Hello,

We supply novelty toys to a large retail chain, which reopens our prices every January. For next Christmas it wants a small toy quadcopter with a lit ring that spins round it in flight, so that in a dim room a child sees a ball of coloured light. We expect 100,000 a year. The aircraft with its battery must leave your works at 9 dollars or less, without the handset.

The whole ball may be 150 mm across at most, and the toy may weigh 55 g ready to fly. The ring must spin at 600 rpm for as long as the child likes. On command it must stop level, so that the toy can land and stand on its feet, or upright as a trick in the air.

Power is one 3.7 V lithium cell at a mean draw of 11 W, for 5.4 minutes of flight. The battery comes out by hand for charging and must not go in upside down. Our USB lead ends in two blades 0.5 mm thick, 1.8 mm high and 3 mm long, at 2.5 mm pitch. The toy pairs with our 2.4 GHz handset.

Children will crash it. It should survive 15 N upward on one foot, and, where the ring is carried, 60 N along its turning axis and 15 N across it. A hand that grabs or turns the ring must break nothing. Our repair bench must be able to change a worn rotor motor without soldering. EN 71 and EN IEC 62115 apply; use is indoors.

I understand that you have a normal toy maker's shop: printing and painting, electronics assembly, die casting, presses, spring winding, moulding and turning, with motor, cell and fastener suppliers close by.

Regards,
Purchasing

# The design

**What the 150 mm ball leaves for lift**

1. *Propellers of 45 mm.* The rotors stand 52 mm apart across the body and 49 mm fore and aft, so neighbouring discs clear each other by 4 mm or more. The blade tips reach 59.1 mm from the centre. With 3.9 mm for a blade guard and its air, and a ring 4.2 mm deep, the outside radius is 67.2 mm. Propellers of 55 mm with the same gaps would need a ball of about 158 mm.

2. *Brushed coreless motors, 7 x 16.5 mm.* Four 45 mm discs have 0.0064 m² of area. At the 55 g limit the ideal hover power is 0.54 N x 6.0 m/s = 3.2 W. At 1.5 A and 1 ohm, each motor turns at about 55,000 x 2.2/3.7 = 32,700 rpm and gives 0.64 mN m/A x 1.5 A = 0.96 mN m before friction, or 3.3 W. Brushless motors would last longer, but need four speed controllers, which would strain the 9 dollars.

3. *A 300 mAh cell.* It holds 3.7 x 0.3 = 1.11 Wh, which is 6 minutes at 11 W. Its 25 C rating allows 7.5 A, against 6.5 A at full throttle.

**Lighting a ring that never stops turning**

4. *One axle through the body, with the ring on its ends.* A track round the body would need rollers outside the propellers. The axle passes between the rotors, below their blades, and needs only two bearings.

5. *Current through the axle.* Wires would wind up, and a second cell in the ring would need its own charging. So the axle is two stainless sleeves, 3 mm across, on a glass-fibre core that insulates them. A bronze brush presses on each sleeve, and a clip at each end feeds the 28 LEDs. They draw 4 x 0.15 W / 3.7 V = 0.16 A through a 0.25 A resettable fuse.

6. *Core strength.* Only the core carries bending across the gap between the sleeves. A 15 N knock at the right brace acts 26.3 mm outside the bearing: 395 N mm. Even if all of that reached the core across its weakest direction, 395 / 1.17 mm³ is about 340 MPa, against 800 MPa for the rod. On the left the lever is 31.7 mm, and the sleeve alone sees 476 / 1.155 = 412 MPa. Hence spring-hard 301 steel, which yields above 900 MPa.

7. *Plain acetal hubs.* At 600 rpm the sleeve's surface moves at 0.09 m/s. Greased 3.2 mm bores do for that, and save two ball bearings.

**Spinning, parking and being grabbed**

8. *Two gear stages, 15 to 1.* With an 8-tooth pinion, one stage would need 120 teeth, a 36 mm wheel at module 0.3, taller than the body. Stages of 8 to 30 and 9 to 36 fit beside the axle. The 6 x 12 mm motor gives at most 0.74 mN m/A x 0.8 A = 0.59 mN m, so the ring gets under 9 mN m; I count on 5 after losses and 2 in running. The motor turns at 9,000 rpm for 600 at the ring, far below its free 48,000, so it is driven in pulses.

9. *A pawl for parking.* Holding an angle by motor alone draws current all the time. Two pins on the output gear, 90 degrees apart, push a sprung pawl aside going forward and are stopped by it in reverse. A magnet on the axle and a Hall sensor tell the processor when to reverse.

10. *A slip clutch behind the pawl.* A child's hand would otherwise shear a pin. A 4 N spring presses two 45 degree ridges into a dog on the axle. I aim for slip at 14 to 26 mN m, still to be tested: above anything the motor gives. At 26 mN m a 1.6 mm pin, caught at its tip, sees 6.9 N x 2.2 mm / 0.40 mm³ = 38 MPa, over half of acetal's strength. The clutch drops in again after half a turn, so the ring still parks level or upright.

**Where the knocks go**

11. *Body split through the hubs.* Frame and shell close round the hexagonal necks of the hubs, so the finished axle can be laid in. A pressed collar inside each hub passes a side knock to the body and keeps it off the gears.

12. *Separate arms.* Arms moulded with the frame would save four screw eyes, but one broken arm would scrap the body. A landing puts 15 N x 18.9 mm = 284 N mm at the arm's screw, so the arm has a solid haunch at its root and a gusseted eye 2.6 mm thick. If the eye alone took it all, its (4.1 - 1.6) x 2.6² / 6 = 2.8 mm³ beside the screw would see 101 MPa, over twice ABS's strength.

    Each arm also carries a blade guard, for the parked ring doesn't keep fingers off the blades. It is a rim 1.2 mm thick round the tips, on two spokes. It clears the blades by 0.7 mm or more and the turning ring by 1.7 mm, and neighbouring guards leave gaps of 5.4 mm or less. It is open above and over the shell, so propellers and shell still come off. The four guards weigh 1.5 g. The spokes cover 2.5 % of each disc, in air at up to 1.4 times its speed in the disc. With a drag coefficient of 2 that costs 2 x 1.4² / 4 x 2.5 % = 2.4 % of the thrust.

13. *Battery from the tail.* The pack slides under the board onto two blades of the same size as the USB lead's. A rail in the bay and a rebate in the pack stop it upside down. The cell has 0.65 mm above it, a tenth of its thickness, to swell.

**Leads and plugs**

14. Rotor leads leave under the can, rise in a duct and run inside the arm to two-pole plugs. The ring motor has a three-pole plug, so it can't be swapped with a rotor's. The button works a latch that cuts every drive and the LEDs.

**Making 100,000 a year**

- Body, arms, brace, carrier, button and battery lid: moulded ABS, stiff and tough. Most edges where mould halves shut on each other lean about 3 degrees.
- Ring halves: natural PP, which lets the light out. Each of the twelve hooks bends 0.35 mm over 2.6 mm, a strain of 5.4 %, too much for a stiff plastic. Both halves come from one mould.
- Motor caps and battery tray: PP. Hubs, output gear and pawl: acetal. Propellers, pinion, compound gear and dog: nylon.
- Brushes and clips: stamped phosphor bronze. Collars: headed aluminium. Sleeves: sawn tube. Springs: coiled wire.
- Bought: motors, cell, LED strips, core rod, magnet, pins, connectors, switch, sensors and screws.
- Main board: FR4. Barometer foam: die-cut from sheet.

**Assembly and service**

1. Fit the board with its sockets, brushes, switch, header, sensors and foam.
2. Press pins and motor into the carrier; add pinion and compound gear.
3. Build the axle with clutch, collars, magnet, hubs and braces; lay it in the carrier's fork and slide it into mesh. Add the pawl.
4. Screw the carrier to the board, plug in the ring motor and lower the unit onto the frame's dowels.
5. Press each motor into its arm, snap on the cap, set the arm on its tenon and plug it in.
6. Add the pawl spring, close the shell with its button, and drive four screws from below.
7. Solder and light the LED ring away from the plastic, lay it in one ring half, push that on and snap on the other.
8. Press on the propellers, like hands on each diagonal. Shut the cell and its socket in the tray with the lid, and slide the pack in.

To change a motor, park the ring level, take out the pack, pull the propellers, undo four screws and lift the shell. Arm, motor and plug are changed as one.

**Check against the brief**

- 150 mm across: met, 134.4 mm.
- 55 g: 49 g by estimate, with the blade guards; to be weighed.
- 11 W and 5.4 minutes: open, and to be tested with the guards on, for their weight and drag cost the rotors about 9 % more power. By estimate a hover then draws 3 A, or 11.1 W. That is already over, and climbing takes more, so weight or propeller losses must come down. The cell has a tenth in hand if the 11 W holds and it gives its full 300 mAh at 3 A.
- 600 rpm without end: the motor has the speed. Its 2 mN m at the ring must still be set against the ring's air drag and friction, then tested.
- Parks level or upright: to be tested. Level, the toy stands on feet 20.2 mm below the axle, with the belly 0.9 mm off the floor.
- Charging blades, no upside-down fit in the toy: met, 0.5 x 1.8 x 3 mm at 2.5 mm pitch, and the rail overlaps a turned pack by 1.1 mm.
- Removal by hand: open with a swollen cell. To free its catch the latch dips about 0.4 mm toward the cell, which leaves 0.2 of the 0.65 mm. The pack needs a thinner cell or a latch clear of it, then a test.
- Handset pairing: to be tested, once you name its radio protocol.
- 15 N on a foot: not shown. Work out what the shell's notch and the frame's shelf take off the arm's eye, thicken it if need be, then test.
- 60 N along the axis: to be tested; I estimate that a collar holds 100 N.
- 15 N across it: to be tested at the hubs and bonded braces; core and sleeves hold by the sums above.
- Grabbed ring: to be tested with the clutch.
- Motor change without soldering: met.
- EN 71 and EN IEC 62115: to be tested.
- 9 dollars: not costed; parts, moulds and labour must be added up before release. Brushed motors, plain hubs and the shared ring mould serve it.

Weak spots, which stay open:
- Thrust at half charge is about 62 g by estimate, 64 g less what the guards' spokes cost, thin at the 55 g limit. A wider margin takes stronger motors or less weight.
- Only friction holds the parked ring against forward turning. If it drifts, the drive needs a detent.
- The sleeves can be touched at 3.7 V while the toy is on; the fuse must be tried with a short across them.
- The guards keep fingers off the blade tips from the side only. A finger from above or below can still reach a blade; a blocked rotor is cut off after 0.2 s, and the EN 71 test must show whether that is enough; if not, the guards need a grille above and below.
- A light push bends a guard's rim onto the blade tips. The finger stays outside, but rim and blades wear. A thicker rim or a third spoke must stop that.
- The pack's socket alone doesn't stop a reversed USB lead. So the cell is bought with a protection board that blocks a reversed charger, still to be tested on full and empty cells; it may cost a little more.
- Some low shut-offs in the ring's mould are steeper than 3 degrees and will wear sooner, so they need changeable inserts.

design.py (build123d, millimetres) builds the pieces and their assembly, and ends with product, the parts list, where each made piece names the folder of its shop programs. Its other words: bodies: what moves as one, the first standing still; joins: how the copies of a body hold; joints: a tree, each at 0 in the pose drawn; after: joints that move first; holds_by: the pair that keeps a setting, or hand, or load; flexible: thin and springy; stops: copies that meet at the end of a range; couples: gears, screws, belts and cables; followers: pushed along until they touch; springs: their two ends; cables: drawn only; order: each copy with the way it comes from, and how far; show: about six seconds of the product at work; comes_out: pulls right out; limbs: a latch, tab or flap that bends as part of its piece; yearly: how many are made in a year; spec: the ratings, loads, sizes and flows of such a product; drives: what moves each axis; balances: it walks, flies, swims or balances; tolerances: datums, sizes and fits that matter, by piece. Part 1 of 3:

FILE: design.py
"""Toy quadcopter with a spinning LED hoop.

The body's pieces have their origin at the hoop's centre: +x runs along the axle toward the hump, +y toward the nose.
Pieces that turn about the axle's direction are built along their own z.
"""
import functools
import math

from build123d import *


# Axes
ROTOR_X, ROTOR_Y = 26, 24.5
HOOP_TILT, BLADE_TURN = 64, 50

# Mouldings and screws
WALL, DRAFT, PLAY = 1.0, 1.5, 0.05
SHUT_OFF, VESTIGE, INSIDE_R = 3, 0.6, WALL / 2  # the lean of edges at which a mould's halves shut on each other; the room for a gate's vestige; inside corners
SCREW_D, SCREW_PILOT, SCREW_CLEAR, SCREW_HEAD = 1.4, 1.1, 1.6, 2.7
SCREW_X, SCREW_Y, SCREW_SEAT, BOSS_D = 10.6, 13.3, -7.2, 3.2
SHELL_SCREW_L, CARRIER_SCREW_L, TIP_ROOM = 8, 5, 0.6
PIN_D, PIN_HOLE, PIN_RUN, KNURL_D, KNURL_L, KNURL_RIBS = 1, 0.99, 1.1, 1.08, 2.4, 10  # knurled pins

# Upper shell
BODY_W, BODY_L, BODY_Y, BODY_CORNER, BODY_LEAN = 30, 46.6, -0.5, 5, 3
SKIRT_Z = -9
CROWN_Z, CROWN_Y, CROWN_R, SHOULDER_R = 5.2, 0.7, 58, 3.5
PAD_X, PAD_EDGE = 7.3, 0.8
PAD_ROWS = [(1, 10.4, -0.4, 19.2, 2.2, 4.9), (7.2, 9.5, 1, 13.9, 1.6, 1.4)]  # z, width, rear y, front y, rear and front corner
PAD_ROOM = [(0, 8.5, 0.4, 18.7, 1.3, 4), (6.2, 7.6, 1.8, 13.4, 0.8, 1.1)]
HUMP_X, HUMP_R, HUMP_Z, HUMP_LOW_Z, HUMP_EDGE = (10.6, 21.6), 7, 1.8, -1.8, 0.8
TURRET_AT, TURRET_R, TURRET_TOP, TURRET_EDGE = (16, -8.6), 5.2, 5, 1
NOSE_X, NOSE_R = (-16.2, -8), 4.5  # the round boss under the left hub
CHEEKS = [(-1, -NOSE_R, NOSE_R), (1, -13.5, HUMP_R)]  # side, from y, to y: where the frame rises to the axle
PANEL_FRONT, PANEL_CORNER, PANEL_REAR, PANEL_END_Z = -5, (6.8, -6.9), (9.5, -24.5), -2
SEAM_W, SEAM_DEPTH = 0.45, 0.2
WINDOW_W, WINDOW_H, WINDOW_Z = 3.7, 2.2, -3.6
TAIL_Y = BODY_Y - BODY_L / 2

# Ribbed hubs
HUB_D, HUB_L, HUB_BAND, HUB_RIBS, HUB_GROOVE, HUB_RECESS = 9.4, 3.8, 0.7, 24, 0.55, (4.4, 0.8)
HUB_NOTCHES, HUB_NOTCH_R, HUB_NOTCH_W = 4, 2.9, 1.1
HUB_NECK, HUB_NECK_L, HUB_FLANGE, HUB_FLANGE_L, HUB_BORE = 5, 1.45, 6.6, 0.9, 3.2
LAND_T, HUMP_LAND_R, NOSE_LAND_R = 0.25, 5.3, 4.2  # the round lands on which the hubs stand

# Lower frame
FRAME_TOP, BELLY_Z, BELLY_T, BELLY_EDGE = SKIRT_Z - PLAY, -19.3, 1.1, 2.7
FRAME_W, FRAME_Y, FRAME_CORNER, FRAME_LEAN, FRAME_WALL = 27.7, (-21.9, 21.7), 3.9, 0.8, 1.2
SHELF_X, SHELF_Y, SHELF_TOP = 7.6, (10.3, 17.4), -8.1
SEAT_D, SEAT_BORE = 4.9, 3.1
DOWEL_D, DOWEL_HOLE, BOARD_DOWELS = 1.1, 1.15, [(8.6, 16.5), (-8.6, -16.5)]
TENON_X, TENON_TOP = (12.65, 13.75), -6.3  # one in each arm's channel
VENT_SIZE, VENT_PITCH = (7, 2), (10, 6)
SHELF_MARGIN, MOUTH_L = 0.15, 1  # round each shelf in its window; the flare of the bay's mouth

# Arms, motor cages and caps
ARM_ANGLE, ARM_W, ARM_TOP, ARM_SPLIT, ARM_L, ARM_LEAN = 30, 4.7, -1.7, -2.5, 15.7, 0.7
CHANNEL_W, CHANNEL_TOP, GROOVE_W, EYE_D, EYE_T, WEB_T, GUSSET_L = 2.5, -2.9, 1.5, 4.1, 2.6, 1.6, 1.5
HAUNCH_L, HAUNCH_Z, LANE_Y = 2.5, TENON_TOP + 0.1, 0.6  # the arm's root is solid on the eye's side, and the leads pass in the lane beside it
POD_R, POD_END_R, POD_TOP, POD_BOTTOM, POD_TWIST = 4.7, 4.4, -0.7, -16.4, 13
FOOT_D, FOOT_Z = 2.2, -20.2
POD_SLOTS = [(35, 2.5, -4.7), (-35, 2.5, -4.7), (96, 2.2, -8.2), (-96, 2.2, -8.2)]  # angle from the loop, width, top
RIM_SLOT_ANGLE, RIM_SLOT_W, RIM_SLOT_Z = 110, 1.6, -5
DUCT_OUT, DUCT_W, DUCT_Z = 6.3, 3.8, -14.2
CAP_TOP, CAP_HOLE, CAP_SLOTS, CAP_SLOT_W, CAP_SLOT_Z = 6.9, 4.7, 6, 1.9, 2.6
LOOP_W, LOOP_T, LOOP_Z, LOOP_EYE, LOOP_ROOT = 5.7, 0.8, (-4.2, 1.4), 2.3, 0.5  # the loop starts a little higher, so that it can bend
BARB_W, BARB_OUT, BARB_Z = 1.9, 0.32, -3.1

# Motors: coreless cans 716 (7 x 16.5 over the end cap) and 612, with 0.8 shafts
LIFT_D, LIFT_L, LIFT_TOP, LIFT_SHAFT_L = 7, 16.5, 5.7, 4.5
LIFT_ROOM = 0.2  # under the cap's roof, for the longest can
SPIN_D, SPIN_L, SPIN_SHAFT_L = 6, 12, 3.4
SHAFT_D, NOSE_BOSS = 0.8, (2.4, 0.3)
GRIP, GRIP_BAND = 0.07, 2.9  # a can's interference in its slotted seat, and the length of that seat that has no draft
CRUSH, LAND = 0.08, 50  # a lobed bore: the interference on its three lands, and the degrees of each
LEDGE_Z, LEDGE_R, LEDGE_W, LEDGE_ANGLES = LIFT_TOP - LIFT_L, 2.7, 0.9, (0, 132, -132)

# Propellers; their origin is the middle of the blade root
PROP_Z, PROP_HUB_D, PROP_HUB, PROP_DIMPLE = 8.9, 3.6, (-2.5, 2.25), (1.2, 0.2)
BLADE_ROWS = [(1, 2.3, 0.6, 0, 1.1), (3, 3, 0.6, 0, 1), (6, 4.7, 0.52, 0.15, 0.8), (10, 6.3, 0.38, 0.35, 0.7), (14, 7, 0.27, 0.55, 0.65), (17.5, 6.4, 0.22, 0.75, 0.65),
              (20, 5.1, 0.19, 0.9, 0.65), (21.7, 3.2, 0.18, 1, 0.65), (22.5, 1.2, 0.17, 1.05, 0.6)]  # radius, width, slope, rise, thickness
BLADE_EDGE, BLADE_CAMBER = 0.2, 0.055  # the camber is a share of the width
BLADE_FORM = [(0.12, 0.7), (0.25, 0.95), (0.55, 1), (0.85, 0.97), (0.95, 0.75)]  # shares of the chord from the trailing edge, and of the thickness; full, so that it fills

# Blade guards, one on each arm; their angles count from the cage's twist
GUARD_R, GUARD_T, GUARD_Z, GUARD_ARC = BLADE_ROWS[-1][0] + 0.9, 1.2, (8.7, 11.1), 117
SPOKE_ANGLE, SPOKE_W, SPOKE_H = 72, 1.3, (2.6, 1)  # SPOKE_H: at the cage and at the rim

# Hoop, strips and braces, in the hoop's plane
HOOP_IN, HOOP_OUT, HOOP_H, HOOP_WALL, HOOP_ROUND = 63, 67.2, 5, 0.8, (1.1, 1.9)
LEDS, LED_FIRST, LED_SIZE, STRIP_W, STRIP_T, STRIP_LAP = 28, -23, (1.3, 3, 2), 3, 0.2, 3  # 3020 LEDs
LED_PITCH, COLOURS = 360 / LEDS, ("Yellow", "Blue", "Red", "Green")
HOOK_ANGLES = [side + k * LED_PITCH for side in (0, 180) for k in (1.5, -3.5, 5.5)]  # between the LEDs; the catches mirror them
HOOK_R, HOOK_T, HOOK_W, HOOK_Z, HOOK_BARB, TAB_H = 65.25, 0.7, 2.4, (0.9, 1.6), 0.4, 0.9
BOW_X, BOW_R, BOW_T, BOW_H, BOW_BLEND = 51.2, 60, 1.3, 2, 1.5
RIM_PAD_R, RIM_PAD_L, RIM_PAD_H = 61.4, 23, 4
SOCKET_D, SOCKET_X, SOCKET_WINDOW, CLIP_WINDOW = 5.5, 50.3, (54.7, 2.7), (56.7, 59.8, 3.5)
LUG_ANGLES, LUG_NECK, LUG_BACK, LUG_PLAY = (7.5, 24.6), 1.3, 2.1, 0.08  # dovetails
CLIP_X, CLIP_T, CLIP_R, CLIP_TOP, CLIP_TAIL_W, CLIP_FREE, TAIL_SLOT_W = (57, 59.4), 0.15, 0.45, 0.5, 1.2, 4, 1.6  # CLIP_FREE: degrees of preload
STRIP_PLAY = 0.25  # the soldered light ring doesn't stretch, so it lies loose between the inner wall and the hooks
STRIP_R, CLIP_Z = HOOP_IN + HOOP_WALL + STRIP_PLAY, HOOP_WALL - HOOP_H / 2 + 0.02

# Axle
SLEEVE_D, SLEEVE_WALL, SLEEVE_END = 3, 0.2, 59.8
SLEEVE_BAND = (-0.01, 0.02)  # the tube is drawn to these limits on its diameter, so that every collar grips
CORE_D, CORE_FLAT, CORE_END = 2.5, 0.85, 62.1
COLLAR_D, COLLAR_T, COLLAR_L, COLLAR_BORE, END_PLAY = 5.9, 0.6, 1.6, 2.97, 0.1
MAGNET_D, MAGNET_L, MAGNET_X = 5, 2, 2.2

# Hoop drive: two spur stages, 15 to 1
MODULE, PRESSURE, SHIFT, BACKLASH = 0.3, 20, 0.3, 0.08
MESH_IN = 0.05  # the second stage's axes stand this much closer, for the load pushes its gears apart through their play
PINION_TEETH, WHEEL_TEETH, STEP_TEETH, OUTPUT_TEETH = 8, 30, 9, 36
STEP_ANGLE, MOTOR_ANGLE = -20, 10
PLATE_X, FORK_W = (4.8, 6), SLEEVE_D + 0.1
PINION_X, PINION_COLLAR, WHEEL_X, STEP_END = (6.15, 8.15), (3.1, 0.95), (6.3, 7.8), 13.4
RELIEF_D, RELIEF_DEPTH = 6.6, 0.4  # in the carrier, behind the compound gear
OUTPUT_X, OUTPUT_BORE = (12.4, 13.6), 3.15
STOP_R, STOP_D, STOP_END, STOP_ANGLES = 4, 1.6, 15.8, (200, 290)
GEAR_PIN_X, GEAR_PIN_L, PAWL_PIN_L = 3.2, 10, 8
PAWL_AT, PAWL_X, PAWL_R, PAWL_NOSE, PAWL_TAIL, PAWL_SWING = (-8.3, -0.5), (14, 15.8), 1.4, 5, 3.4, 42
PAWL_TAIL_V, SPRING_U, PEG_D, PEG_H, CONE_H = (-1, 0.5), -2.45, 1.74, 0.8, 1.2
SPRING_BORE, SPRING_WIRE, SPRING_COILS, SPRING_FREE = 1.7, 0.12, 9, 5.6  # thin wire, for its seat tilts with the pawl twice a turn
SPRING_D = SPRING_BORE + 2 * SPRING_WIRE
CRADLE_X, CARRIER_SCREWS, CARRIER_DOWELS = -1.9, [(3.1, -6.3), (-0.2, 6.2)], [(sum(PLATE_X) / 2, y) for y in (-1.5, -10)]

# Slip clutch: a spring presses the output gear's two ridges into the dog with 4 N. Greased, they ride out at 14 to 26 N mm,
# three times what the motor gives and a third of what a stop pin bears, and drop in again half a turn on
DOG_D, DOG_X = 5.6, (OUTPUT_X[1] + PLAY, 15.9)  # the dog fills the gap between the sleeves
RIDGE_W, RIDGE_H, RIDGE_FLANK, CLUTCH_LIFT = 1.6, 0.4, 45, 0.45
CLUTCH_D, CLUTCH_WIRE, CLUTCH_COILS, CLUTCH_L, CLUTCH_FREE, CLUTCH_PILOT, CLUTCH_ROOM = 5.9, 0.45, 3, 3.5, 8.3, 4.8, 3.3
CLUTCH_X = OUTPUT_X[0] - CLUTCH_L
OUTPUT_HUB_X = CLUTCH_X - COLLAR_T + COLLAR_L + CLUTCH_LIFT

# Main board and what stands on it
BOARD_Z, BOARD_T, BOARD_HALF, BOARD_Y, BOARD_ROUND = -6.2, 0.8, 12.55, (-21.4, 21.1), 0.6
BOARD_CORNER = [(BOARD_HALF, 15.7), (9.4, BOARD_Y[1])]
BOARD_EAR = [(BOARD_HALF, -10.6), (18.2, -10.6), (18.9, -9.6), (18.9, -6.9), (17.6, -5.5), (BOARD_HALF, -5.5)]  # carries the right brush
BOARD_NOTCH = [(BOARD_HALF, -2.6), (11.3, -2.6), (11.3, 2.6), (BOARD_HALF, 2.6)]  # clears the output gear
WHEEL_SLOT = (5.85, 8.25, 2.2, 10.5)
BOARD_TOP = BOARD_Z + BOARD_T
EYE_TOP, WEB_TOP = BOARD_TOP + EYE_T, BOARD_TOP + WEB_T
SENSOR_SIZE, SENSOR_SPAN, SENSOR_PITCH, SENSOR_LEG = (1.3, 2.9, 1), 2.4, 1.9, (0.4, 0.5)  # SOT-23
BRUSH_XS, BRUSH_Y, BRUSH_W, BRUSH_T, BRUSH_R = (-4.9, 17), -8.9, 1.2, 0.15, 0.3
BRUSH_FOOT, BRUSH_LEG, BRUSH_LEAF, BRUSH_HOLE, BRUSH_FREE = 2.6, 0.8, 9.4, 1.4, 5  # BRUSH_FREE: degrees of preload
SOCKET_SIZE, SOCKET_RIM, LEAD_PITCH, LEAD_D = (4.5, 4.2, 1.55), 0.45, 1.2, 0.5  # Pico-EZmate, 2 poles, 3 A; a third pole adds one pitch
ROTOR_POLES, HOOP_POLES = 2, 3  # the hoop motor's plug fits no rotor's socket; its middle pole is empty
SOCKETS = [(3.7, 18.1, 0), (-3.7, 18.1, 180), (-3.7, -14.3, 180), (3.7, -14.3, 0), (-9.1, -5.6, 90)]  # x, y, the way the leads leave
SWITCH_Y, SWITCH_SIZE, PLUNGER_SIZE, BUTTON_TRAVEL = -20.5, (4.5, 2.6, 3.3), (2, 0.8, 1.2), 0.25
BUTTON_L, BUTTON_FLANGE = 2.5, (5.4, 0.95)
BARO_AT, BARO_SIZE = (-2, -8.2), (2, 2.5, 1)  # BMP280
FOAM_SIZE, FOAM_SPAN, FOAM_CORNER = (6.6, 3, 3), 3.5, 0.5
AERIAL_AT, AERIAL_HOLE = (-11.3, -9.6), 0.8

# Battery pack
PACK_W, PACK_Y, PACK_Z, PACK_WALL, PACK_EDGE = 24.8, (FRAME_Y[0] - 0.1, 16.2), (BELLY_Z + BELLY_T + 0.1, FRAME_TOP - 0.1), 0.8, 1.7
END_W, END_Y, END_PANEL, END_PANEL_Y, END_EDGE = 27, (-23.1, -24.8), (16.6, 19.6), (TAIL_Y, -25.3), 2.4  # the end plate leans: y at its top and at its foot
LATCH_W, LATCH_CHEEK, LATCH_Y, LATCH_Z, LATCH_BAR = 10.8, 1, -26.3, (-15.9, -8.6), (-12.9, -12)
LATCH_SLOT, THUMB_X, THUMB_Y, THUMB_Z = (2.2, 0.8, -14.3), (1.9, 4), (-25.5, -24.6), (-10.6, -8.65)
TONGUE_W, THUMB_W, TONGUE_ROOT, TONGUE_SLIT, TONGUE_SWING, CATCH_W, CATCH_H = 13, 8.2, -15.5, 1, 7.4, 6, 0.75
NAIL_W, NAIL_Y, NAIL_DEPTH = 9, (-23.9, -22.9), 0.7
KEY, KEY_L = 1.3, 4.2  # a rebate along the pack's lower left edge, and the rail in the bay's mouth
LID_LEG_YS, LID_LEG_W, LID_LEG_T, LID_LEG_Z, LID_BARB = (-13, 6.5), 3, 1, (-15.8, -14.6), 0.45
CELL_SIZE, CELL_Y, CELL_GUARD = (20, 32.5, 6.5), -21.5, 2.5  # cell 652030 with its protection board
JACK_SIZE, JACK_Z, BLADE_PITCH, BLADE_SIZE, HEADER_D, HEADER_EAR = (6.4, 3.8, 4), -12.8, 2.5, (0.5, 3, 1.8), 3, 1  # off the pack's mid-height

LOW, HIGH = (Align.CENTER, Align.CENTER, Align.MIN), (Align.CENTER, Align.CENTER, Align.MAX)


def polar(radius, angle, origin=(0, 0)):
    return origin[0] + radius * math.cos(math.radians(angle)), origin[1] + radius * math.sin(math.radians(angle))


def lean(height, angle=DRAFT):
    return height * math.tan(math.radians(angle))


def span(u0, u1, v0, v1, mode=Mode.ADD):
    """A rectangle between its edges, in the open sketch."""
    with Locations(((u0 + u1) / 2, (v0 + v1) / 2)):
        Rectangle(abs(u1 - u0), abs(v1 - v0), mode=mode)


def bar(x0, x1, y0, y1, z0, z1, mode=Mode.ADD):
    """A box between its faces, in the open part."""
    with Locations(((x0 + x1) / 2, (y0 + y1) / 2, (z0 + z1) / 2)):
        Box(abs(x1 - x0), abs(y1 - y0), abs(z1 - z0), mode=mode)


def wedge(x0, x1, y0, y1, z0, z1, angle=DRAFT):
    """A drafted box: x0 to x1 and y0 to y1 at z0, narrowing toward z1."""
    less = 2 * lean(abs(z1 - z0), angle)
    with BuildPart() as box:
        for z, shrink in ((z0, 0), (z1, less)):
            with BuildSketch(Plane.XY.offset(z)), Locations(((x0 + x1) / 2, (y0 + y1) / 2)):
                Rectangle(abs(x1 - x0) - shrink, abs(y1 - y0) - shrink)
        loft(ruled=True)
    return box.part


def post(x, y, d, z0, z1, angle=0.0):
    """A round post or hole of diameter d at z0, narrowing toward z1."""
    plane = Plane((x, y, z0), x_dir=(1, 0, 0), z_dir=(0, 0, z1 - z0))
    height = abs(z1 - z0)
    return Solid.make_cone(d / 2, d / 2 - lean(height, angle), height, plane) if angle else Solid.make_cylinder(d / 2, height, plane)


def lead_in(x, y, d, z, way, size=0.2):
    """The chamfer at the mouth z of a hole that runs on toward way."""
    return post(x, y, d + 2 * size, z, z + way * (size + d / 8), 45)


def dowel(x, y, z0, z1):
    """A locating peg with a chamfered tip at z1."""
    tip = z1 - math.copysign(0.25, z1 - z0)
    return post(x, y, DOWEL_D, z0, tip) + post(x, y, DOWEL_D, tip, z1, 40)


def tube(d, wall, length):
    with BuildPart() as body:
        with BuildSketch():
            Circle(d / 2)
            Circle(d / 2 - wall, mode=Mode.SUBTRACT)
        extrude(amount=length)
    return body.part


def motor_seat(x, y, d, floor, mouth):
    """The seat of a can of diameter d: it grips in a band at its floor, and opens from there to its mouth."""
    way = 1 if mouth > floor else -1
    band = floor + way * GRIP_BAND
    return post(x, y, d - GRIP, floor, band) + post(x, y, d - GRIP, band, mouth, -0.6) + lead_in(x, y, d, mouth, -way)


def rounded_plan(z, x, width, y0, y1, rear, front):
    with BuildSketch(Plane.XY.offset(z)) as plan:
        span(x - width / 2, x + width / 2, y0, y1)
        fillet(plan.vertices().group_by(Axis.Y)[-1], front)
        if rear:
            fillet(plan.vertices().group_by(Axis.Y)[0], rear)
    return plan.sketch


def keyed_bore(grow):
    """The section of the axle core, with its flat on +y."""
    with BuildSketch() as bore:
        Circle(CORE_D / 2 + grow)
        span(-CORE_D, CORE_D, CORE_FLAT + grow, CORE_D, Mode.SUBTRACT)
    return bore.sketch


def lobed_bore(d):
    """Grips a shaft of diameter d on three lands, one of them on +y. The lands crush and the wall bends between them.."""
    with BuildSketch() as bore:
        Circle(d / 2 + PLAY)
        with PolarLocations(0, 3, 90):
            Polygon((0, 0), polar(d, -LAND / 2), polar(d, LAND / 2), align=None, mode=Mode.SUBTRACT)
        Circle((d - CRUSH) / 2)
    return bore.sketch


STEP_AT = polar(MODULE * (STEP_TEETH + OUTPUT_TEETH) / 2 - MESH_IN, STEP_ANGLE)
MOTOR_AT = polar(MODULE * (PINION_TEETH + WHEEL_TEETH) / 2, MOTOR_ANGLE, STEP_AT)
SPRING_AT = (sum(PAWL_X) / 2, PAWL_AT[0] + SPRING_U)
SPRING_Z = (PAWL_AT[1] + PAWL_TAIL_V[1], TURRET_TOP - WALL)
CORNERS = [(1, 1), (-1, 1), (-1, -1), (1, -1)]  # front right, front left, rear left, rear right
SCREWS = [(a * SCREW_X, b * SCREW_Y) for a, b in CORNERS]
ARM_TURNS = [ARM_ANGLE, 180 - ARM_ANGLE, 180 + ARM_ANGLE, -ARM_ANGLE]
ARMS = [Location((a * ROTOR_X, b * ROTOR_Y, 0), (0, 0, turn)) for (a, b), turn in zip(CORNERS, ARM_TURNS)]
EYE_AT = tuple((ARMS[0].inverse() * Pos(SCREW_X, SCREW_Y)).position)[:2]
HUBS = [Location((HUMP_X[1] + LAND_T + PLAY, 0, 0)), Location((NOSE_X[0] - LAND_T - PLAY, 0, 0), (0, 0, 180))]


# ---------------------------------------------------------------- upper shell

@functools.cache
def canopy(inset):
    """The crowned body, inset from its skin; an inset one runs on below the skirt."""
    below = 1 if inset else 0
    grow = lean(below, BODY_LEAN) - inset
    with BuildPart() as body:
        with BuildSketch(Plane.XY.offset(SKIRT_Z - below)), Locations((0, BODY_Y)):
            RectangleRounded(BODY_W + 2 * grow, BODY_L + 2 * grow, BODY_CORNER + grow)
        extrude(amount=CROWN_Z - SKIRT_Z + 3, taper=BODY_LEAN)
        with Locations((0, CROWN_Y, CROWN_Z - CROWN_R)):
            Sphere(CROWN_R - inset, rotation=(0, 90, 0), mode=Mode.INTERSECT)
        fillet(body.faces().filter_by(GeomType.SPHERE)[0].edges(), SHOULDER_R - inset)
    return body.part


def pad(side, rows, edge=0.0):
    with BuildPart() as body:
        loft([rounded_plan(z, side * PAD_X, *sizes) for z, *sizes in rows], ruled=True)
        if edge:
            fillet(body.faces().sort_by(Axis.Z)[-1].edges(), edge)
    return body.part


def barrel(xs, radius, centre, way, inset, edge=0.0):
    """An arch along the axle that stands on z = 0 (way 1) or hangs from it (way -1); an inset one runs on past z = 0."""
    radius, past = radius - inset, -way * bool(inset)
    x0, x1, reach = xs[0] + inset, xs[1] - inset, abs(centre) + radius + 1
    with BuildPart() as body:
        with BuildSketch(Plane.YZ.offset(x0 - 1)):
            with Locations((0, centre)):
                Circle(radius)
            span(-2 * radius, 2 * radius, centre, centre - 2 * way * radius, Mode.SUBTRACT)
            if centre != past:
                span(-radius, radius, past, centre)
        extrude(amount=x1 - x0 + 2)
        with BuildSketch(Plane.XZ):
            Polygon(*[(x0 - lean(2), -2 * way), (x1 + lean(2), -2 * way), (x1 - lean(reach), way * reach), (x0 + lean(reach), way * reach)][::way], align=None)
        extrude(amount=2 * radius, both=True, mode=Mode.INTERSECT)
        if edge:
            ends = [f for f in body.faces() if abs(f.normal_at().X) > 0.9]
            fillet([e for f in ends for e in f.edges() if abs(e.center().Z - past) > 0.1], edge)
    return body.part


def turret(end, inset, edge=0.0):
    """The round housing of the pawl, from the axle's level to end."""
    way = 1 if end > 0 else -1
    with BuildPart() as body:
        add(post(*TURRET_AT, 2 * (TURRET_R - inset), -way * bool(inset), end - way * inset, 1))
        if edge:
            fillet(body.faces().sort_by(Axis.Z)[-(way > 0)].edges(), edge)
    return body.part


def hub_lands(way):
    return [barrel((HUMP_X[1] - WALL, HUMP_X[1] + LAND_T), HUMP_LAND_R, 0, way, 0), barrel((NOSE_X[0] - LAND_T, NOSE_X[0] + WALL), NOSE_LAND_R, 0, way, 0)]


@functools.cache
def shell_skin():
    with BuildPart() as skin:
        add(canopy(0))
        add(pad(-1, PAD_ROWS, PAD_EDGE))
        add(pad(1, PAD_ROWS, PAD_EDGE))
        add(barrel(HUMP_X, HUMP_R, HUMP_Z, 1, 0, HUMP_EDGE))
        add(turret(TURRET_TOP, 0, TURRET_EDGE))
        add(barrel(NOSE_X, NOSE_R, 0, 1, 0))
        add(hub_lands(1))
    return skin.part


@functools.cache
def shell_room():
    with BuildPart() as room:
        add(canopy(WALL))
        add(pad(-1, PAD_ROOM, INSIDE_R))
        add(pad(1, PAD_ROOM, INSIDE_R))
        add(barrel(HUMP_X, HUMP_R, HUMP_Z, 1, WALL, INSIDE_R))
        add(Pos(2, 0) * pad(1, PAD_ROOM, INSIDE_R) & barrel((PAD_X, HUMP_X[1]), HUMP_R, HUMP_Z, 1, WALL))  # no fin between the pad's room and the hump's
        add(turret(TURRET_TOP, WALL, INSIDE_R))
        add(barrel(NOSE_X, NOSE_R, 0, 1, WALL))
        add(barrel((PAD_X, OUTPUT_X[1]), CLUTCH_ROOM + WALL, 0, 1, WALL))  # clears the clutch spring
    return room.part


def hub_seats():
    """The hexagons in which shell and frame hold the hubs' necks."""
    with BuildPart() as seats:
        for place in HUBS:
            with BuildSketch(Plane(place * Plane.YZ.location)):
                RegularPolygon(HUB_NECK / 2 + PLAY, 6, major_radius=False)
            extrude(amount=HUB_NECK_L + 0.5, both=True)
    return seats.solids()


def arm_notches():
    """Openings in the skirt for the four arms."""
    half, top, low = ARM_W / 2 + PLAY, ARM_TOP + 0.02, SKIRT_Z - 1
    with BuildPart() as notch:
        with BuildSketch(Plane.YZ.offset(-ARM_L - 1.5)) as gate:
            Polygon((-half - lean(top - low, ARM_LEAN), low), (half + lean(top - low, ARM_LEAN), low), (half, top), (-half, top), align=None)
            fillet(gate.vertices().group_by(Axis.Y)[-1], ARM_TOP - ARM_SPLIT)
        extrude(amount=8)
    return [place * notch.part for place in ARMS]


def cheek_notches():
    """Openings in the skirt for the frame's two cheeks and its half of the turret."""
    low = SKIRT_Z - 1
    grow = lean(-low, SHUT_OFF) + PLAY
    cheeks = [wedge(side * (BODY_W / 2 - 3), side * (HUMP_X[1] + 2), y0 - grow, y1 + grow, low, 0, SHUT_OFF) for side, y0, y1 in CHEEKS]
    return [*cheeks, post(*TURRET_AT, 2 * (TURRET_R + grow), low, 0, SHUT_OFF)]


def button_window(length=3):
    with BuildPart() as window:
        with BuildSketch(Plane.XZ.offset(-TAIL_Y - 2)), Locations((0, WINDOW_Z)):
            RectangleRounded(WINDOW_W, WINDOW_H, 0.3)
        extrude(amount=length)
    return window.part


def panel_seam():
    def panel(grow):
        (x, y), (rear_x, rear_y) = PANEL_CORNER, PANEL_REAR
        with BuildSketch(Plane.XY.offset(PANEL_END_Z)) as plan:
            with BuildLine():
                Polyline((x + grow, y + grow * 0.6), (rear_x + grow, rear_y), (-rear_x - grow, rear_y), (-x - grow, y + grow * 0.6))
                ThreePointArc((-x - grow, y + grow * 0.6), (0, PANEL_FRONT + grow), (x + grow, y + grow * 0.6))
            make_face()
        return plan.sketch

    with BuildPart() as seam:
        extrude(panel(SEAM_W / 2), CROWN_Z - PANEL_END_Z + 1, dir=(0, 0, 1))
        extrude(panel(-SEAM_W / 2), CROWN_Z - PANEL_END_Z + 1, dir=(0, 0, 1), mode=Mode.SUBTRACT)
        add(canopy(SEAM_DEPTH), mode=Mode.SUBTRACT)
    return seam.part


@functools.cache
def make_upper_shell():
    with BuildPart() as inside:
        for x, y in SCREWS:
            add(post(x, y, BOSS_D, EYE_TOP, CROWN_Z + 2, -0.6))
        add(wedge(-SCREW_X, PLATE_X[0] - SPIN_L - 0.1, SCREW_Y - 0.6, SCREW_Y + 0.6, CROWN_Z + 2, MOTOR_AT[1] - 1, 0.6))  # keeps the hoop motor in its seat
        add(shell_room(), mode=Mode.INTERSECT)
        add(post(*SPRING_AT, PEG_D - 0.2, SPRING_Z[1], SPRING_Z[1] - CONE_H, 22))  # a cone finds the pawl spring as the shell closes
        add(wedge(PAWL_X[1] + 0.15, PAWL_X[1] + 1.15, PAWL_AT[0] - PAWL_R, PAWL_AT[0] + PAWL_R, SPRING_Z[1], PAWL_AT[1] - 0.8, 0.6))  # keeps the pawl on its pin
    with BuildPart() as shell:
        add(shell_skin())
        add(shell_room(), mode=Mode.SUBTRACT)
        for opening in arm_notches() + cheek_notches() + hub_seats():
            add(opening, mode=Mode.SUBTRACT)
        add(inside.part)
        for x, y in SCREWS:
            add(post(x, y, SCREW_PILOT, EYE_TOP, SCREW_SEAT + SHELL_SCREW_L + TIP_ROOM), mode=Mode.SUBTRACT)
            add(lead_in(x, y, SCREW_PILOT, EYE_TOP, 1), mode=Mode.SUBTRACT)
        add(button_window(), mode=Mode.SUBTRACT)
        add(panel_seam(), mode=Mode.SUBTRACT)
    return shell.part


def hub_face():
    """Grooves, recess and bore of a hub."""
    with BuildPart() as cuts:
        with BuildSketch(Plane.YZ.offset(HUB_BAND)), PolarLocations(HUB_D / 2, HUB_RIBS, 180 / HUB_RIBS):
            RectangleRounded(HUB_GROOVE * 1.3, HUB_GROOVE, HUB_GROOVE / 3)
        extrude(amount=HUB_L)
        with BuildSketch(Plane.YZ.offset(HUB_L - HUB_RECESS[1])):
            Circle(HUB_RECESS[0] / 2)
            with PolarLocations(HUB_NOTCH_R / 2, HUB_NOTCHES, 180 / HUB_NOTCHES):
                RectangleRounded(HUB_NOTCH_R, HUB_NOTCH_W, 0.25)
        extrude(amount=2)
        with BuildSketch(Plane.YZ):
            Circle(HUB_BORE / 2)
        extrude(amount=HUB_L, both=True)
    return cuts.part


@functools.cache
def make_hub():
    with BuildPart() as hub:
        with BuildSketch():
            Polygon((0, 0), (HUB_L, 0), (HUB_L, HUB_D / 2 - 0.5), (HUB_L - 0.45, HUB_D / 2 - 0.05), (0, HUB_D / 2), align=None)
        revolve(axis=Axis.X)
        with BuildSketch(Plane.YZ):
            RegularPolygon(HUB_NECK / 2, 6, major_radius=False)
        extrude(amount=-HUB_NECK_L)
        with BuildSketch() as flange:  # takes the axle's thrust; its chamfer leads it over the wall
            span(-HUB_NECK_L - HUB_FLANGE_L, -HUB_NECK_L, 0, HUB_FLANGE / 2)
            chamfer(flange.vertices().group_by(Axis.Y)[-1].sort_by(Axis.X)[-1], 0.2)
        revolve(axis=Axis.X)
        add(hub_face(), mode=Mode.SUBTRACT)
        add(Plane.YZ * lead_in(0, 0, HUB_BORE, -HUB_NECK_L - HUB_FLANGE_L, 1, 0.3), mode=Mode.SUBTRACT)
    return hub.part


@functools.cache
def make_power_button():
    """Its origin is the face that bears on the switch; it points to -y."""
    with BuildPart() as button:
        with BuildSketch(Plane.XZ):
            RectangleRounded(WINDOW_W - 0.2, WINDOW_H - 0.2, 0.3)
        extrude(amount=BUTTON_L)
        bar(-BUTTON_FLANGE[0] / 2, BUTTON_FLANGE[0] / 2, -BUTTON_FLANGE[1], 0, 0.1 - WINDOW_H / 2, WINDOW_H / 2 - 0.1)
        chamfer(button.faces().sort_by(Axis.Y)[-1].edges().sort_by(Axis.Z)[0], 0.5)  # rides over the plunger as the shell closes
    return button.part


# ---------------------------------------------------------------- lower frame

@functools.cache
def hull(inset):
    """The frame's tub carried up to the axle's level; an inset one is open at the tail."""
    low, high = BELLY_Z + (BELLY_T if inset else 0), bool(inset)
    plans = []
    for z in (low, high):
        grow = lean(z - FRAME_TOP, FRAME_LEAN) - inset
        rear = FRAME_Y[0] - (lean(z - low, SHUT_OFF) if inset else grow)
        plans.append(rounded_plan(z, 0, FRAME_W + 2 * grow, rear, FRAME_Y[1] + grow, 0, FRAME_CORNER + grow))
    with BuildPart() as body:
        loft(plans, ruled=True)
        fillet([e for e in body.faces().sort_by(Axis.Z)[0].edges() if e.center().Y > FRAME_Y[0] + 1], BELLY_EDGE - inset)
    return body.part


def frame_rooms():
    """The rooms under the hump, the turret and the left hub."""
    floor = HUMP_LOW_Z - HUMP_R
    return [barrel(HUMP_X, HUMP_R, HUMP_LOW_Z, -1, WALL), turret(floor, WALL), barrel(NOSE_X, NOSE_R, 0, -1, WALL),
            wedge(FRAME_W / 2 - 2, BRUSH_XS[1] + 1.5, TURRET_AT[1], 0, 1, BOARD_Z - 0.3, 1),  # way for the board's ear and the brush
            wedge(FRAME_W / 2 - 2, STEP_END + 0.2, 0, HUMP_R + 2, 1, STEP_AT[1] - 2.2, 1),  # room for the compound gear
            post(SCREW_X + 1.4, -SCREW_Y - 1, 2.4, 1, BOARD_Z, 1)]  # room for the rear arm's eye


def bay_mouth():
    """The side walls flare at the tail: they lead the pack in, and their edges lean.."""
    low = BELLY_Z + BELLY_EDGE
    with BuildPart() as mouth:
        for z in (low, FRAME_TOP + 1):
            half = FRAME_W / 2 - FRAME_WALL - lean(FRAME_TOP - BELLY_Z, FRAME_LEAN) + lean(z - low, SHUT_OFF)
            end, beyond = FRAME_Y[0] + lean(FRAME_TOP - z, FRAME_LEAN), FRAME_Y[0] - MOUTH_L - lean(z - low, SHUT_OFF)
            with BuildSketch(Plane.XY.offset(z)):
                Polygon((-half, beyond), (half, beyond), (half, end), (half - MOUTH_L, end + MOUTH_L), (MOUTH_L - half, end + MOUTH_L), (-half, end), align=None)
        loft(ruled=True)
    return mouth.part


def belly_windows():
    """Under each shelf a window, through which the mould forms it and the driver reaches the screw."""
    outer = FRAME_W / 2 - FRAME_WALL + lean(FRAME_TOP - BELLY_Z + 1, 0.6) + 0.02
    grow = SHELF_MARGIN + lean(FRAME_TOP - BELLY_Z + 1, SHUT_OFF)
    y0, y1 = SHELF_Y[0] - grow, SHELF_Y[1] + grow
    between_walls = wedge(-outer, outer, -BODY_L, BODY_L, BELLY_Z - 1, FRAME_TOP, 0.6)
    cuts = [wedge(a * (SHELF_X - grow), a * FRAME_W, b * y0, b * y1, BELLY_Z - 1, FRAME_TOP, SHUT_OFF) & between_walls for a, b in CORNERS]
    cuts += [wedge(a * SCREW_X, a * FRAME_W, b * y0, b * y1, BELLY_Z - 1, BELLY_Z + 0.7 * BELLY_EDGE, SHUT_OFF) for a, b in CORNERS]  # leaves no feather edge
    return cuts + [post(x, y, SEAT_BORE, FRAME_TOP - 1, SCREW_SEAT, 1) for x, y in SCREWS]


def arm_tenon():
    """Stands on the front right wall, a little wider than the arm's channel: the arm stays on it until the screws are in.."""
    half = (CHANNEL_W + CRUSH) / 2
    with BuildPart() as tenon:
        with Locations(ARMS[0]):
            add(wedge(0.1 - ARM_L, -DUCT_OUT, -half, half, SKIRT_Z, TENON_TOP, ARM_LEAN))
        chamfer(tenon.faces().sort_by(Axis.Z)[-1].edges().sort_by(SortBy.LENGTH)[2:], 0.4)
        add(wedge(*TENON_X, 0, ROTOR_Y, SKIRT_Z, TENON_TOP, 0.6), mode=Mode.INTERSECT)
        extrude(tenon.faces().sort_by(Axis.Z)[0], SKIRT_Z - FRAME_TOP)
    return tenon.part


def arm_tenons():
    with BuildPart() as tenons:
        add(arm_tenon())
        mirror(about=Plane.XZ)
        mirror(about=Plane.YZ)
    return tenons.solids()


@functools.cache
def make_lower_frame():
    floor = HUMP_LOW_Z - HUMP_R
    with BuildPart() as above:
        bar(-BODY_W, BODY_W, -BODY_L, BODY_L, FRAME_TOP, 2)
        for side, y0, y1 in CHEEKS:
            add(wedge(side * SCREW_X, side * BODY_W / 1.5, y0 - lean(-FRAME_TOP, SHUT_OFF), y1 + lean(-FRAME_TOP, SHUT_OFF), FRAME_TOP, 0, SHUT_OFF), mode=Mode.SUBTRACT)
    with BuildPart() as shelves:
        for a, b in CORNERS:
            bar(a * SHELF_X, a * (FRAME_W / 2 - 0.1), b * SHELF_Y[0], b * SHELF_Y[1], FRAME_TOP, SHELF_TOP)
        for x, y in SCREWS:
            add(post(x, y, SEAT_D, SHELF_TOP, BOARD_Z, 3))
        for x, y in BOARD_DOWELS:
            add(dowel(x, y, SHELF_TOP, BOARD_TOP + 0.25))
    with BuildPart() as frame:
        add(hull(0))
        add(above.part, mode=Mode.SUBTRACT)
        add(barrel(HUMP_X, HUMP_R, HUMP_LOW_Z, -1, 0, HUMP_EDGE))
        add(turret(floor, 0, TURRET_EDGE))
        add(barrel(NOSE_X, NOSE_R, 0, -1, 0))
        add(hub_lands(-1))
        add(hull(FRAME_WALL), mode=Mode.SUBTRACT)
        for room in [bay_mouth(), *frame_rooms(), *hub_seats()]:
            add(room, mode=Mode.SUBTRACT)
        add(shelves.part)
        add(arm_tenons())
        add(wedge(WALL - FRAME_W / 2 - 0.2, KEY - PACK_W / 2 - 0.15, FRAME_Y[0] + 0.2, FRAME_Y[0] + KEY_L, BELLY_Z + BELLY_T, PACK_Z[0] + KEY - 0.15, 0.6))  # stops a pack that is upside down
        half, back = JACK_SIZE[0] / 2, PACK_Y[1] + HEADER_D
        for side in (-1, 1):  # a rib backs the battery header, and a post holds its ear when the pack is pulled
            add(wedge(side * (half - WALL), side * half, back + 0.1, FRAME_Y[1] - 0.6, BELLY_Z + BELLY_T, JACK_Z + 1, 0.6))
            add(wedge(side * (half + 0.15), side * (half + 2.5), PACK_Y[1] + 0.25, back - HEADER_EAR - 0.1, BELLY_Z + BELLY_T, JACK_Z + 1, 0.6))
        for window in belly_windows():
            add(window, mode=Mode.SUBTRACT)
        for x, y in SCREWS:
            add(post(x, y, SCREW_CLEAR, SCREW_SEAT, BOARD_Z), mode=Mode.SUBTRACT)
        with BuildSketch(Plane.XY.offset(BELLY_Z)), GridLocations(*VENT_PITCH, 2, 3):
            SlotOverall(*VENT_SIZE)
        extrude(amount=BELLY_T, mode=Mode.SUBTRACT)
    return frame.part


# ---------------------------------------------------------------- arms, caps, propellers

def slot_flute(d, width, floor, end, mouth):
    """A flute behind a slot of a can's seat, on +x. It deepens from floor to the slot's end, so that the mould's pin leans where the slot's blade shuts on it.."""
    radius = d / 2 - GRIP
    deep = radius + lean(abs(end - floor), SHUT_OFF)
    with BuildPart() as flute:
        with BuildSketch(Plane.XZ):
            Polygon((0, floor), (radius, floor), (deep, end), (deep + lean(abs(mouth - end), 0.6), mouth), (0, mouth), align=None)
        revolve(axis=Axis.Z)
        add(wedge(LEDGE_R, POD_R, -width / 2, width / 2, floor, mouth, -0.6), mode=Mode.INTERSECT)
    return flute.part


def motor_bore(d=LIFT_D):
    """The cage's bore: the can's fluted seat, and the room for its leads below."""
    radius, floor = (d - GRIP) / 2, POD_BOTTOM + WALL
    low = radius - lean(LEDGE_Z - floor - WALL / 2, SHUT_OFF)
    with BuildPart() as bore:
        with BuildSketch(Plane.XZ):
            Polygon((0, floor), (radius - 0.4, floor), (low, floor + WALL / 2), (radius, LEDGE_Z), (0, LEDGE_Z), align=None)
        revolve(axis=Axis.Z)
        add(motor_seat(0, 0, d, LEDGE_Z, POD_TOP))
        for angle, width, top in POD_SLOTS:
            add(slot_flute(d, width - 2 * PLAY, LEDGE_Z, top, POD_TOP), rotation=(0, 0, POD_TWIST + angle))
    return bore.part


def rim_slots():
    return [Rot(0, 0, side * RIM_SLOT_ANGLE) * wedge(LEDGE_R, POD_R + 1, -RIM_SLOT_W / 2, RIM_SLOT_W / 2, POD_TOP + 0.5, RIM_SLOT_Z, ARM_LEAN) for side in (-1, 1)]


def guard_spoke():
    """Rises under the blades from the cage to the guard's rim, on +x. It narrows downward from its top, where the mould parts."""
    root, low, foot = POD_R - 0.3, ARM_SPLIT - SPOKE_H[0], GUARD_Z[0]
    inner, outer = GUARD_R + 0.15, GUARD_R + GUARD_T - 0.15
    with BuildPart() as spoke:
        with BuildSketch(Plane.XZ):
            Polygon((root, low), (outer, foot - SPOKE_H[1]), (outer, foot + 0.3), (inner, foot + 0.3), (inner, foot), (root, ARM_SPLIT), align=None)
        extrude(amount=SPOKE_W, both=True)
        add(wedge(0, 2 * GUARD_R, -SPOKE_W / 2, SPOKE_W / 2, GUARD_Z[1], low - 1, ARM_LEAN), mode=Mode.INTERSECT)
    return spoke.part


def blade_guard():
    """A rim round the blade tips, open above and over the shell, with blunt ends."""
    (foot, top), outer = GUARD_Z, GUARD_R + GUARD_T
    slant = lean(top - foot, ARM_LEAN)
    with BuildPart() as guard:
        with BuildSketch(Plane.XZ.rotated((0, 0, POD_TWIST - GUARD_ARC))):
            Polygon((GUARD_R, foot), (outer, foot), (outer - slant, top), (GUARD_R + slant, top), align=None)
        revolve(axis=Axis.Z, revolution_arc=2 * GUARD_ARC)
        for side in (-1, 1):
            add(post(*polar(GUARD_R + GUARD_T / 2, POD_TWIST + side * GUARD_ARC), GUARD_T + 0.3, foot, top, ARM_LEAN))
            add(guard_spoke(), rotation=(0, 0, POD_TWIST + side * SPOKE_ANGLE))
    return guard.part


def beyond_root(low):
    """The room past the arm's end, which is drafted both ways from the eye, down to low."""
    foot = [(lean(BOARD_TOP - low) - ARM_L, low)] if low < BOARD_TOP else []
    with BuildPart() as room:
        with BuildSketch(Plane.XZ):
            Polygon((-2 * ARM_L, 0), (-2 * ARM_L, low), *foot, (-ARM_L, BOARD_TOP), (-ARM_L, WEB_TOP), (lean(-WEB_TOP) - ARM_L, 0), align=None)
        extrude(amount=ARM_W + 1, both=True)
    return room.part


@functools.cache
def make_arm_a():
    """Front right and rear left arm. Its origin is on the rotor's axis, at the axle's level; +x points away from the body."""
    half, narrow = ARM_W / 2, lean(ARM_SPLIT - SKIRT_Z, ARM_LEAN)
    with BuildPart() as arm:
        with BuildSketch(Plane.XZ) as cage:
            Polygon((0, FOOT_Z), (FOOT_D / 2 - 0.1, FOOT_Z), (FOOT_D / 2, POD_BOTTOM - 1.2), (FOOT_D, POD_BOTTOM), (POD_END_R - 0.7, POD_BOTTOM), (POD_END_R + 0.03, POD_BOTTOM + 0.8),
                    (POD_R, ARM_SPLIT), (POD_R - 0.02, POD_TOP), (0, POD_TOP), align=None)
            fillet(cage.vertices().group_by(Axis.Y)[0].sort_by(Axis.X)[-1], FOOT_D / 3)
        revolve(axis=Axis.Z)
        with BuildSketch(Plane.YZ):
            with BuildLine():
                edge = ARM_TOP - ARM_SPLIT
                Polyline((-half, ARM_SPLIT), (narrow - half, SKIRT_Z), (half - narrow, SKIRT_Z), (half, ARM_SPLIT))
                RadiusArc((half, ARM_SPLIT), (half - edge, ARM_TOP), -edge)
                Line((half - edge, ARM_TOP), (edge - half, ARM_TOP))
                RadiusArc((edge - half, ARM_TOP), (-half, ARM_SPLIT), -edge)
            make_face()
        extrude(amount=ARM_L, dir=(-1, 0, 0))
        add(wedge(-ARM_L - 1, -DUCT_OUT, -CHANNEL_W / 2, CHANNEL_W / 2, SKIRT_Z, CHANNEL_TOP, ARM_LEAN), mode=Mode.SUBTRACT)  # way for the leads
        add(wedge(-ARM_L - 1, HAUNCH_L - ARM_L, WALL / 2 - half, 0, ARM_SPLIT, HAUNCH_Z, ARM_LEAN))  # the haunch carries a landing into the eye
        add(beyond_root(SKIRT_Z), mode=Mode.SUBTRACT)
        add(wedge(-DUCT_OUT, -LEDGE_R, -DUCT_W / 2, DUCT_W / 2, SKIRT_Z, DUCT_Z, ARM_LEAN))
        for reach, top in ((-LEDGE_R, LEDGE_Z - 0.5), (-POD_R + 0.15, CHANNEL_TOP)):  # the leads leave the cage under the can, and rise in a groove
            add(wedge(-DUCT_OUT - 1, reach, -GROOVE_W / 2, GROOVE_W / 2, POD_BOTTOM - 1, top, 0.6), mode=Mode.SUBTRACT)
        with Locations(ARMS[0].inverse()):  # the root lies on the frame's shelf
            bar(0, FRAME_W / 2 + 0.1, 0, ROTOR_Y, SKIRT_Z - 1, SHELF_TOP, Mode.SUBTRACT)
        web = [(-ARM_L, half - 0.1), (-ARM_L - GUSSET_L, half - 0.1), polar(EYE_D / 2, 125, EYE_AT)]
        neck = [(0.1 - ARM_L, 0.1 - half), (0.1 - ARM_L, -0.1), polar(EYE_D / 2, 90, EYE_AT)]
        for outline, foot, top in ((web, BOARD_TOP, WEB_TOP), (neck, WEB_TOP, EYE_TOP)):  # eye for the screw; the leads pass over its web
            with BuildSketch(Plane.XY.offset(foot)):
                Polygon(*outline, polar(EYE_D / 2, -25, EYE_AT), (-ARM_L, 0.1 - half), align=None)
                with Locations(EYE_AT):
                    Circle(EYE_D / 2)
                    Circle(SCREW_CLEAR / 2, mode=Mode.SUBTRACT)
            extrude(amount=top - foot, dir=(0, 0, 1))
        for y, width, foot, top in ((half - 0.1, WALL, WEB_TOP, CHANNEL_TOP + 0.1), (-0.1, 2 * WALL, EYE_TOP, ARM_TOP - 0.25)):  # gussets
            with BuildSketch(Plane.XZ.offset(-y)):
                Polygon((0.1 - ARM_L, foot), (0.1 - ARM_L, top), (-ARM_L - GUSSET_L, foot), align=None)
            extrude(amount=width, dir=(0, -1, 0))
        with BuildSketch(Plane.XZ.rotated((0, 0, POD_TWIST))):  # barb for the cap's loop
            tip = POD_R + PLAY + BARB_OUT
            Polygon((POD_R - 0.5, BARB_Z), (tip, BARB_Z), (tip, BARB_Z + 0.4), (POD_R - 0.1, POD_TOP - 0.1), (POD_R - 0.5, POD_TOP - 0.1), align=None)
        extrude(amount=BARB_W / 2, both=True)
        add(blade_guard())
        add(motor_bore(), mode=Mode.SUBTRACT)
        for angle in LEDGE_ANGLES:  # ribs that the can stands on
            add(wedge(LEDGE_R, LIFT_D / 2 + 0.3, -LEDGE_W / 2, LEDGE_W / 2, POD_BOTTOM + WALL / 2, LEDGE_Z, 0.6), rotation=(0, 0, POD_TWIST + angle))
        for angle, width, top in POD_SLOTS:
            slot = wedge(LEDGE_R + 0.25, POD_R + 1, -width / 2, width / 2, POD_BOTTOM - 1, top, 0.6)
            add(slot, rotation=(0, 0, POD_TWIST + angle), mode=Mode.SUBTRACT)
        add(rim_slots(), mode=Mode.SUBTRACT)
    return arm.part


@functools.cache
def make_arm_b():
    """Front left and rear right arm."""
    with BuildPart() as arm:
        add(make_arm_a())
        mirror(about=Plane.XZ, mode=Mode.REPLACE)
    return arm.part

def cap_bore():
    roof = LIFT_TOP + LIFT_ROOM
    with BuildPart() as bore:
        add(motor_seat(0, 0, LIFT_D, roof, POD_TOP))
        add(post(0, 0, CAP_HOLE, LIFT_TOP, CAP_TOP))
        with PolarLocations(0, CAP_SLOTS, 180 / CAP_SLOTS):
            add(slot_flute(LIFT_D, CAP_SLOT_W, roof, CAP_SLOT_Z, POD_TOP))
    return bore.part


def loop_eye():
    with BuildPart() as eye:
        add(wedge(LEDGE_R, POD_R + 2, -LOOP_EYE / 2, LOOP_EYE / 2, LOOP_Z[1] + 0.5, BARB_Z - 0.1, 1))
        add(post(0, 0, 2 * (POD_R + 2 * PLAY), LOOP_Z[0], CAP_TOP, SHUT_OFF - 0.5), mode=Mode.SUBTRACT)
    return eye.part


def loop_reliefs(radius):
    """Pockets behind the loop's legs, which free them to bend.."""
    with BuildPart() as pockets:
        for side in (-1, 1):
            bar(0, 2 * POD_R, side * LOOP_EYE / 4, side * (LOOP_W / 2 + 0.4), POD_TOP, LOOP_ROOT)
        add(post(0, 0, 2 * radius, POD_TOP, CAP_TOP), mode=Mode.INTERSECT)
    return pockets.solids()


def cap_slot():
    with BuildPart() as slot:
        add(wedge(LIFT_D / 2 - 0.3, POD_R + 1, -CAP_SLOT_W / 2, CAP_SLOT_W / 2, CAP_TOP + 0.5, CAP_SLOT_Z, 1))
        fillet(slot.faces().sort_by(Axis.Z)[0].edges().filter_by(Axis.X), CAP_SLOT_W / 3)
    return slot.part


@functools.cache
def make_motor_cap():
    """Its origin is the arm's; the snap loop is on +x."""
    inner = POD_R + PLAY
    with BuildPart() as cap:
        with BuildSketch(Plane.XZ):
            Polygon((inner, LOOP_Z[0] + 0.4), (inner + 0.25, LOOP_Z[0]), (inner + LOOP_T + 0.05, LOOP_Z[0]), (inner + LOOP_T - 0.05, LOOP_Z[1] - 0.6), (inner + 0.2, LOOP_Z[1]),
                    (POD_R - 0.5, LOOP_Z[1]), (POD_R - 0.5, LOOP_ROOT), (inner - 0.02, LOOP_ROOT), align=None)
        revolve(axis=Axis.Z)
        add(wedge(0, 2 * POD_R, -LOOP_W / 2, LOOP_W / 2, *LOOP_Z), mode=Mode.INTERSECT)
        add(loop_eye(), mode=Mode.SUBTRACT)
        with BuildSketch(Plane.XZ) as cone:
            Polygon((0, POD_TOP), (POD_R - 0.02, POD_TOP), (POD_END_R, CAP_TOP), (0, CAP_TOP), align=None)
            fillet(cone.vertices().group_by(Axis.Y)[-1].sort_by(Axis.X)[-1], 0.4)
        revolve(axis=Axis.Z)
        add(cap_bore(), mode=Mode.SUBTRACT)
        add(loop_reliefs(POD_R), mode=Mode.SUBTRACT)
        with PolarLocations(0, CAP_SLOTS, 180 / CAP_SLOTS):
            add(cap_slot(), mode=Mode.SUBTRACT)
    return cap.part


def camber_line(width, slope, rise):
    """Trailing edge, middle and leading edge of a blade's section."""
    return [Vector(-width / 2, rise - slope * width / 2), Vector(0, rise + BLADE_CAMBER * width), Vector(width / 2, rise + slope * width / 2)]


@functools.cache
def make_propeller_a():
    """Turns anticlockwise, seen from above. The bore is blind: the shaft's tip stops the hub clear of the motor."""
    with BuildPart() as blade:
        for radius, width, slope, rise, thick in BLADE_ROWS:
            camber = Edge.make_three_point_arc(*camber_line(width, slope, rise))
            stations = [(0, BLADE_EDGE), *[(along, share * thick) for along, share in BLADE_FORM], (1, BLADE_EDGE)]
            face, back = ([camber @ along + Vector(0, side * t / 2) for along, t in stations] for side in (-1, 1))
            with BuildSketch(Plane.YZ.offset(radius)):
                with BuildLine():
                    Spline(*face)
                    Line(face[-1], back[-1])
                    Spline(*back[::-1])
                    Line(back[0], face[0])
                make_face()
        loft()
    with BuildPart() as prop:
        with BuildSketch(Plane.XZ) as hub:
            Polygon((0, PROP_HUB[0]), (PROP_HUB_D / 2 - 0.1, PROP_HUB[0]), (PROP_HUB_D / 2, 0), (PROP_HUB_D / 2 - 0.05, PROP_HUB[1]), (0, PROP_HUB[1]), align=None)
            fillet(hub.vertices().group_by(Axis.Y)[-1].sort_by(Axis.X)[-1], 0.9)
        revolve(axis=Axis.Z)
        with PolarLocations(0, 2):
            add(blade.part)
        extrude(Pos(0, 0, LIFT_TOP + LIFT_SHAFT_L - PROP_Z) * lobed_bore(SHAFT_D), LIFT_SHAFT_L, dir=(0, 0, -1), mode=Mode.SUBTRACT)
        add(post(0, 0, PROP_DIMPLE[0], PROP_HUB[1], PROP_HUB[1] - PROP_DIMPLE[1], 30), mode=Mode.SUBTRACT)
        add(lead_in(0, 0, SHAFT_D, PROP_HUB[0], 1, 0.3), mode=Mode.SUBTRACT)
    return prop.part


@functools.cache
def make_propeller_b():
    """Turns clockwise, seen from above."""
    with BuildPart() as prop:
        add(make_propeller_a())
        mirror(about=Plane.XZ, mode=Mode.REPLACE)
    return prop.part


def motor_can(d, length):
    """The front face lies on z = 0."""
    with BuildPart() as can:
        Cylinder(d / 2, length, align=HIGH)
        fillet(can.edges().group_by(Axis.Z)[-1], 0.4)
        chamfer(can.edges().group_by(Axis.Z)[0], 0.15)
        add(post(0, 0, NOSE_BOSS[0], 0, NOSE_BOSS[1]))
        add(post(0, 0, SHAFT_D + 0.06, NOSE_BOSS[1], 2 - length), mode=Mode.SUBTRACT)
    return can.part


def motor_shaft(length, out):
    with BuildPart() as shaft:
        add(post(0, 0, SHAFT_D, 2.1 - length, out))
        chamfer(shaft.edges().group_by(Axis.Z)[-1], 0.1)
    return shaft.part


def make_lift_motor():
    return motor_can(LIFT_D, LIFT_L)


def make_lift_motor_shaft():
    return motor_shaft(LIFT_L, LIFT_SHAFT_L)


def make_hoop_motor():
    return motor_can(SPIN_D, SPIN_L)


def make_hoop_motor_shaft():
    return motor_shaft(SPIN_L, SPIN_SHAFT_L)


# ---------------------------------------------------------------- hoop and axle

def dovetails(grow, sides):
    """The lugs of the braces in the hoop's inner wall."""
    neck, back, r0, r1 = LUG_NECK / 2 + grow, LUG_BACK / 2 + grow, HOOP_IN - 0.1, HOOP_IN + HOOP_WALL - 0.25
    end = r1 + 0.1 + 4 * grow
    with BuildSketch() as lugs:
        with Locations(*[Rot(0, 0, side + way * angle) for side in sides for angle in LUG_ANGLES for way in (-1, 1)]):
            Polygon((r0 - 0.5, -neck), (r0, -neck), (r1, -back), (end, -back), (end, back), (r1, back), (r0, neck), (r0 - 0.5, neck), align=None)
    return lugs.sketch


def hoop_snaps():
    """Hooks, and the catches for the other half's hooks. A hook bends 0.35 over 2.6, a strain of 5.4 %.

    A tab on each catch stands in the other half's outer wall, so that the halves can't shift and slip their hooks..
    """
    floor, wall, back = (HOOP_WALL - HOOP_H) / 2, HOOP_OUT - HOOP_WALL, HOOK_R - HOOK_T
    under, tip = HOOK_Z
    hook = [(back, floor), (HOOK_R, floor), (HOOK_R, under), (HOOK_R + HOOK_BARB, under), (HOOK_R + HOOK_BARB, under + 0.15), (HOOK_R - 0.1, tip), (back, tip)]
    catch = [(HOOK_R + PLAY, PLAY - under), (wall + 0.1, PLAY - under), (wall + 0.1, 0), (wall - PLAY, 0), (wall - PLAY, TAB_H - 0.3), (wall - 0.3, TAB_H),
             (HOOK_R + HOOK_BARB + PLAY, TAB_H), (HOOK_R + HOOK_BARB, 0), (HOOK_R + PLAY, -0.45)]
    with BuildPart() as snaps:
        for angle in HOOK_ANGLES:
            for way, outline in ((1, hook), (-1, catch)):
                with BuildSketch(Plane.XZ.rotated((0, 0, way * angle))):
                    Polygon(*outline, align=None)
                extrude(amount=HOOK_W / 2, both=True)
    return snaps.solids()


def snap_windows():
    """Under each barb and catch a window, through which the mould forms it and a pin frees it.."""
    with BuildPart() as windows:
        for angle in HOOK_ANGLES:
            for way, top in ((1, HOOK_Z[0]), (-1, PLAY - HOOK_Z[0])):
                with Locations(Rot(0, 0, way * angle)):
                    bar(HOOK_R, HOOP_OUT - HOOP_WALL - 0.02, -HOOK_W / 2, HOOK_W / 2, -HOOP_H, top)
    return windows.solids()


def hoop_ring(inset):
    """The lower half of the hoop's rounded section, inset from its skin."""
    with BuildPart() as ring:
        with BuildSketch(Plane.XZ) as section:
            span(HOOP_IN + inset, HOOP_OUT - inset, inset - HOOP_H / 2, 0)
            for corner, radius in zip((0, -1), HOOP_ROUND):
                fillet(section.vertices().group_by(Axis.Y)[0].sort_by(Axis.X)[corner], radius - inset)
        revolve(axis=Axis.Z)
    return ring.part


def tail_notches():
    with BuildPart() as notches, PolarLocations(0, 2):
        bar(HOOP_IN - 0.5, HOOP_IN + HOOP_WALL + 0.4, -TAIL_SLOT_W / 2, TAIL_SLOT_W / 2, HOOP_WALL - HOOP_H / 2, 0)
    return notches.solids()
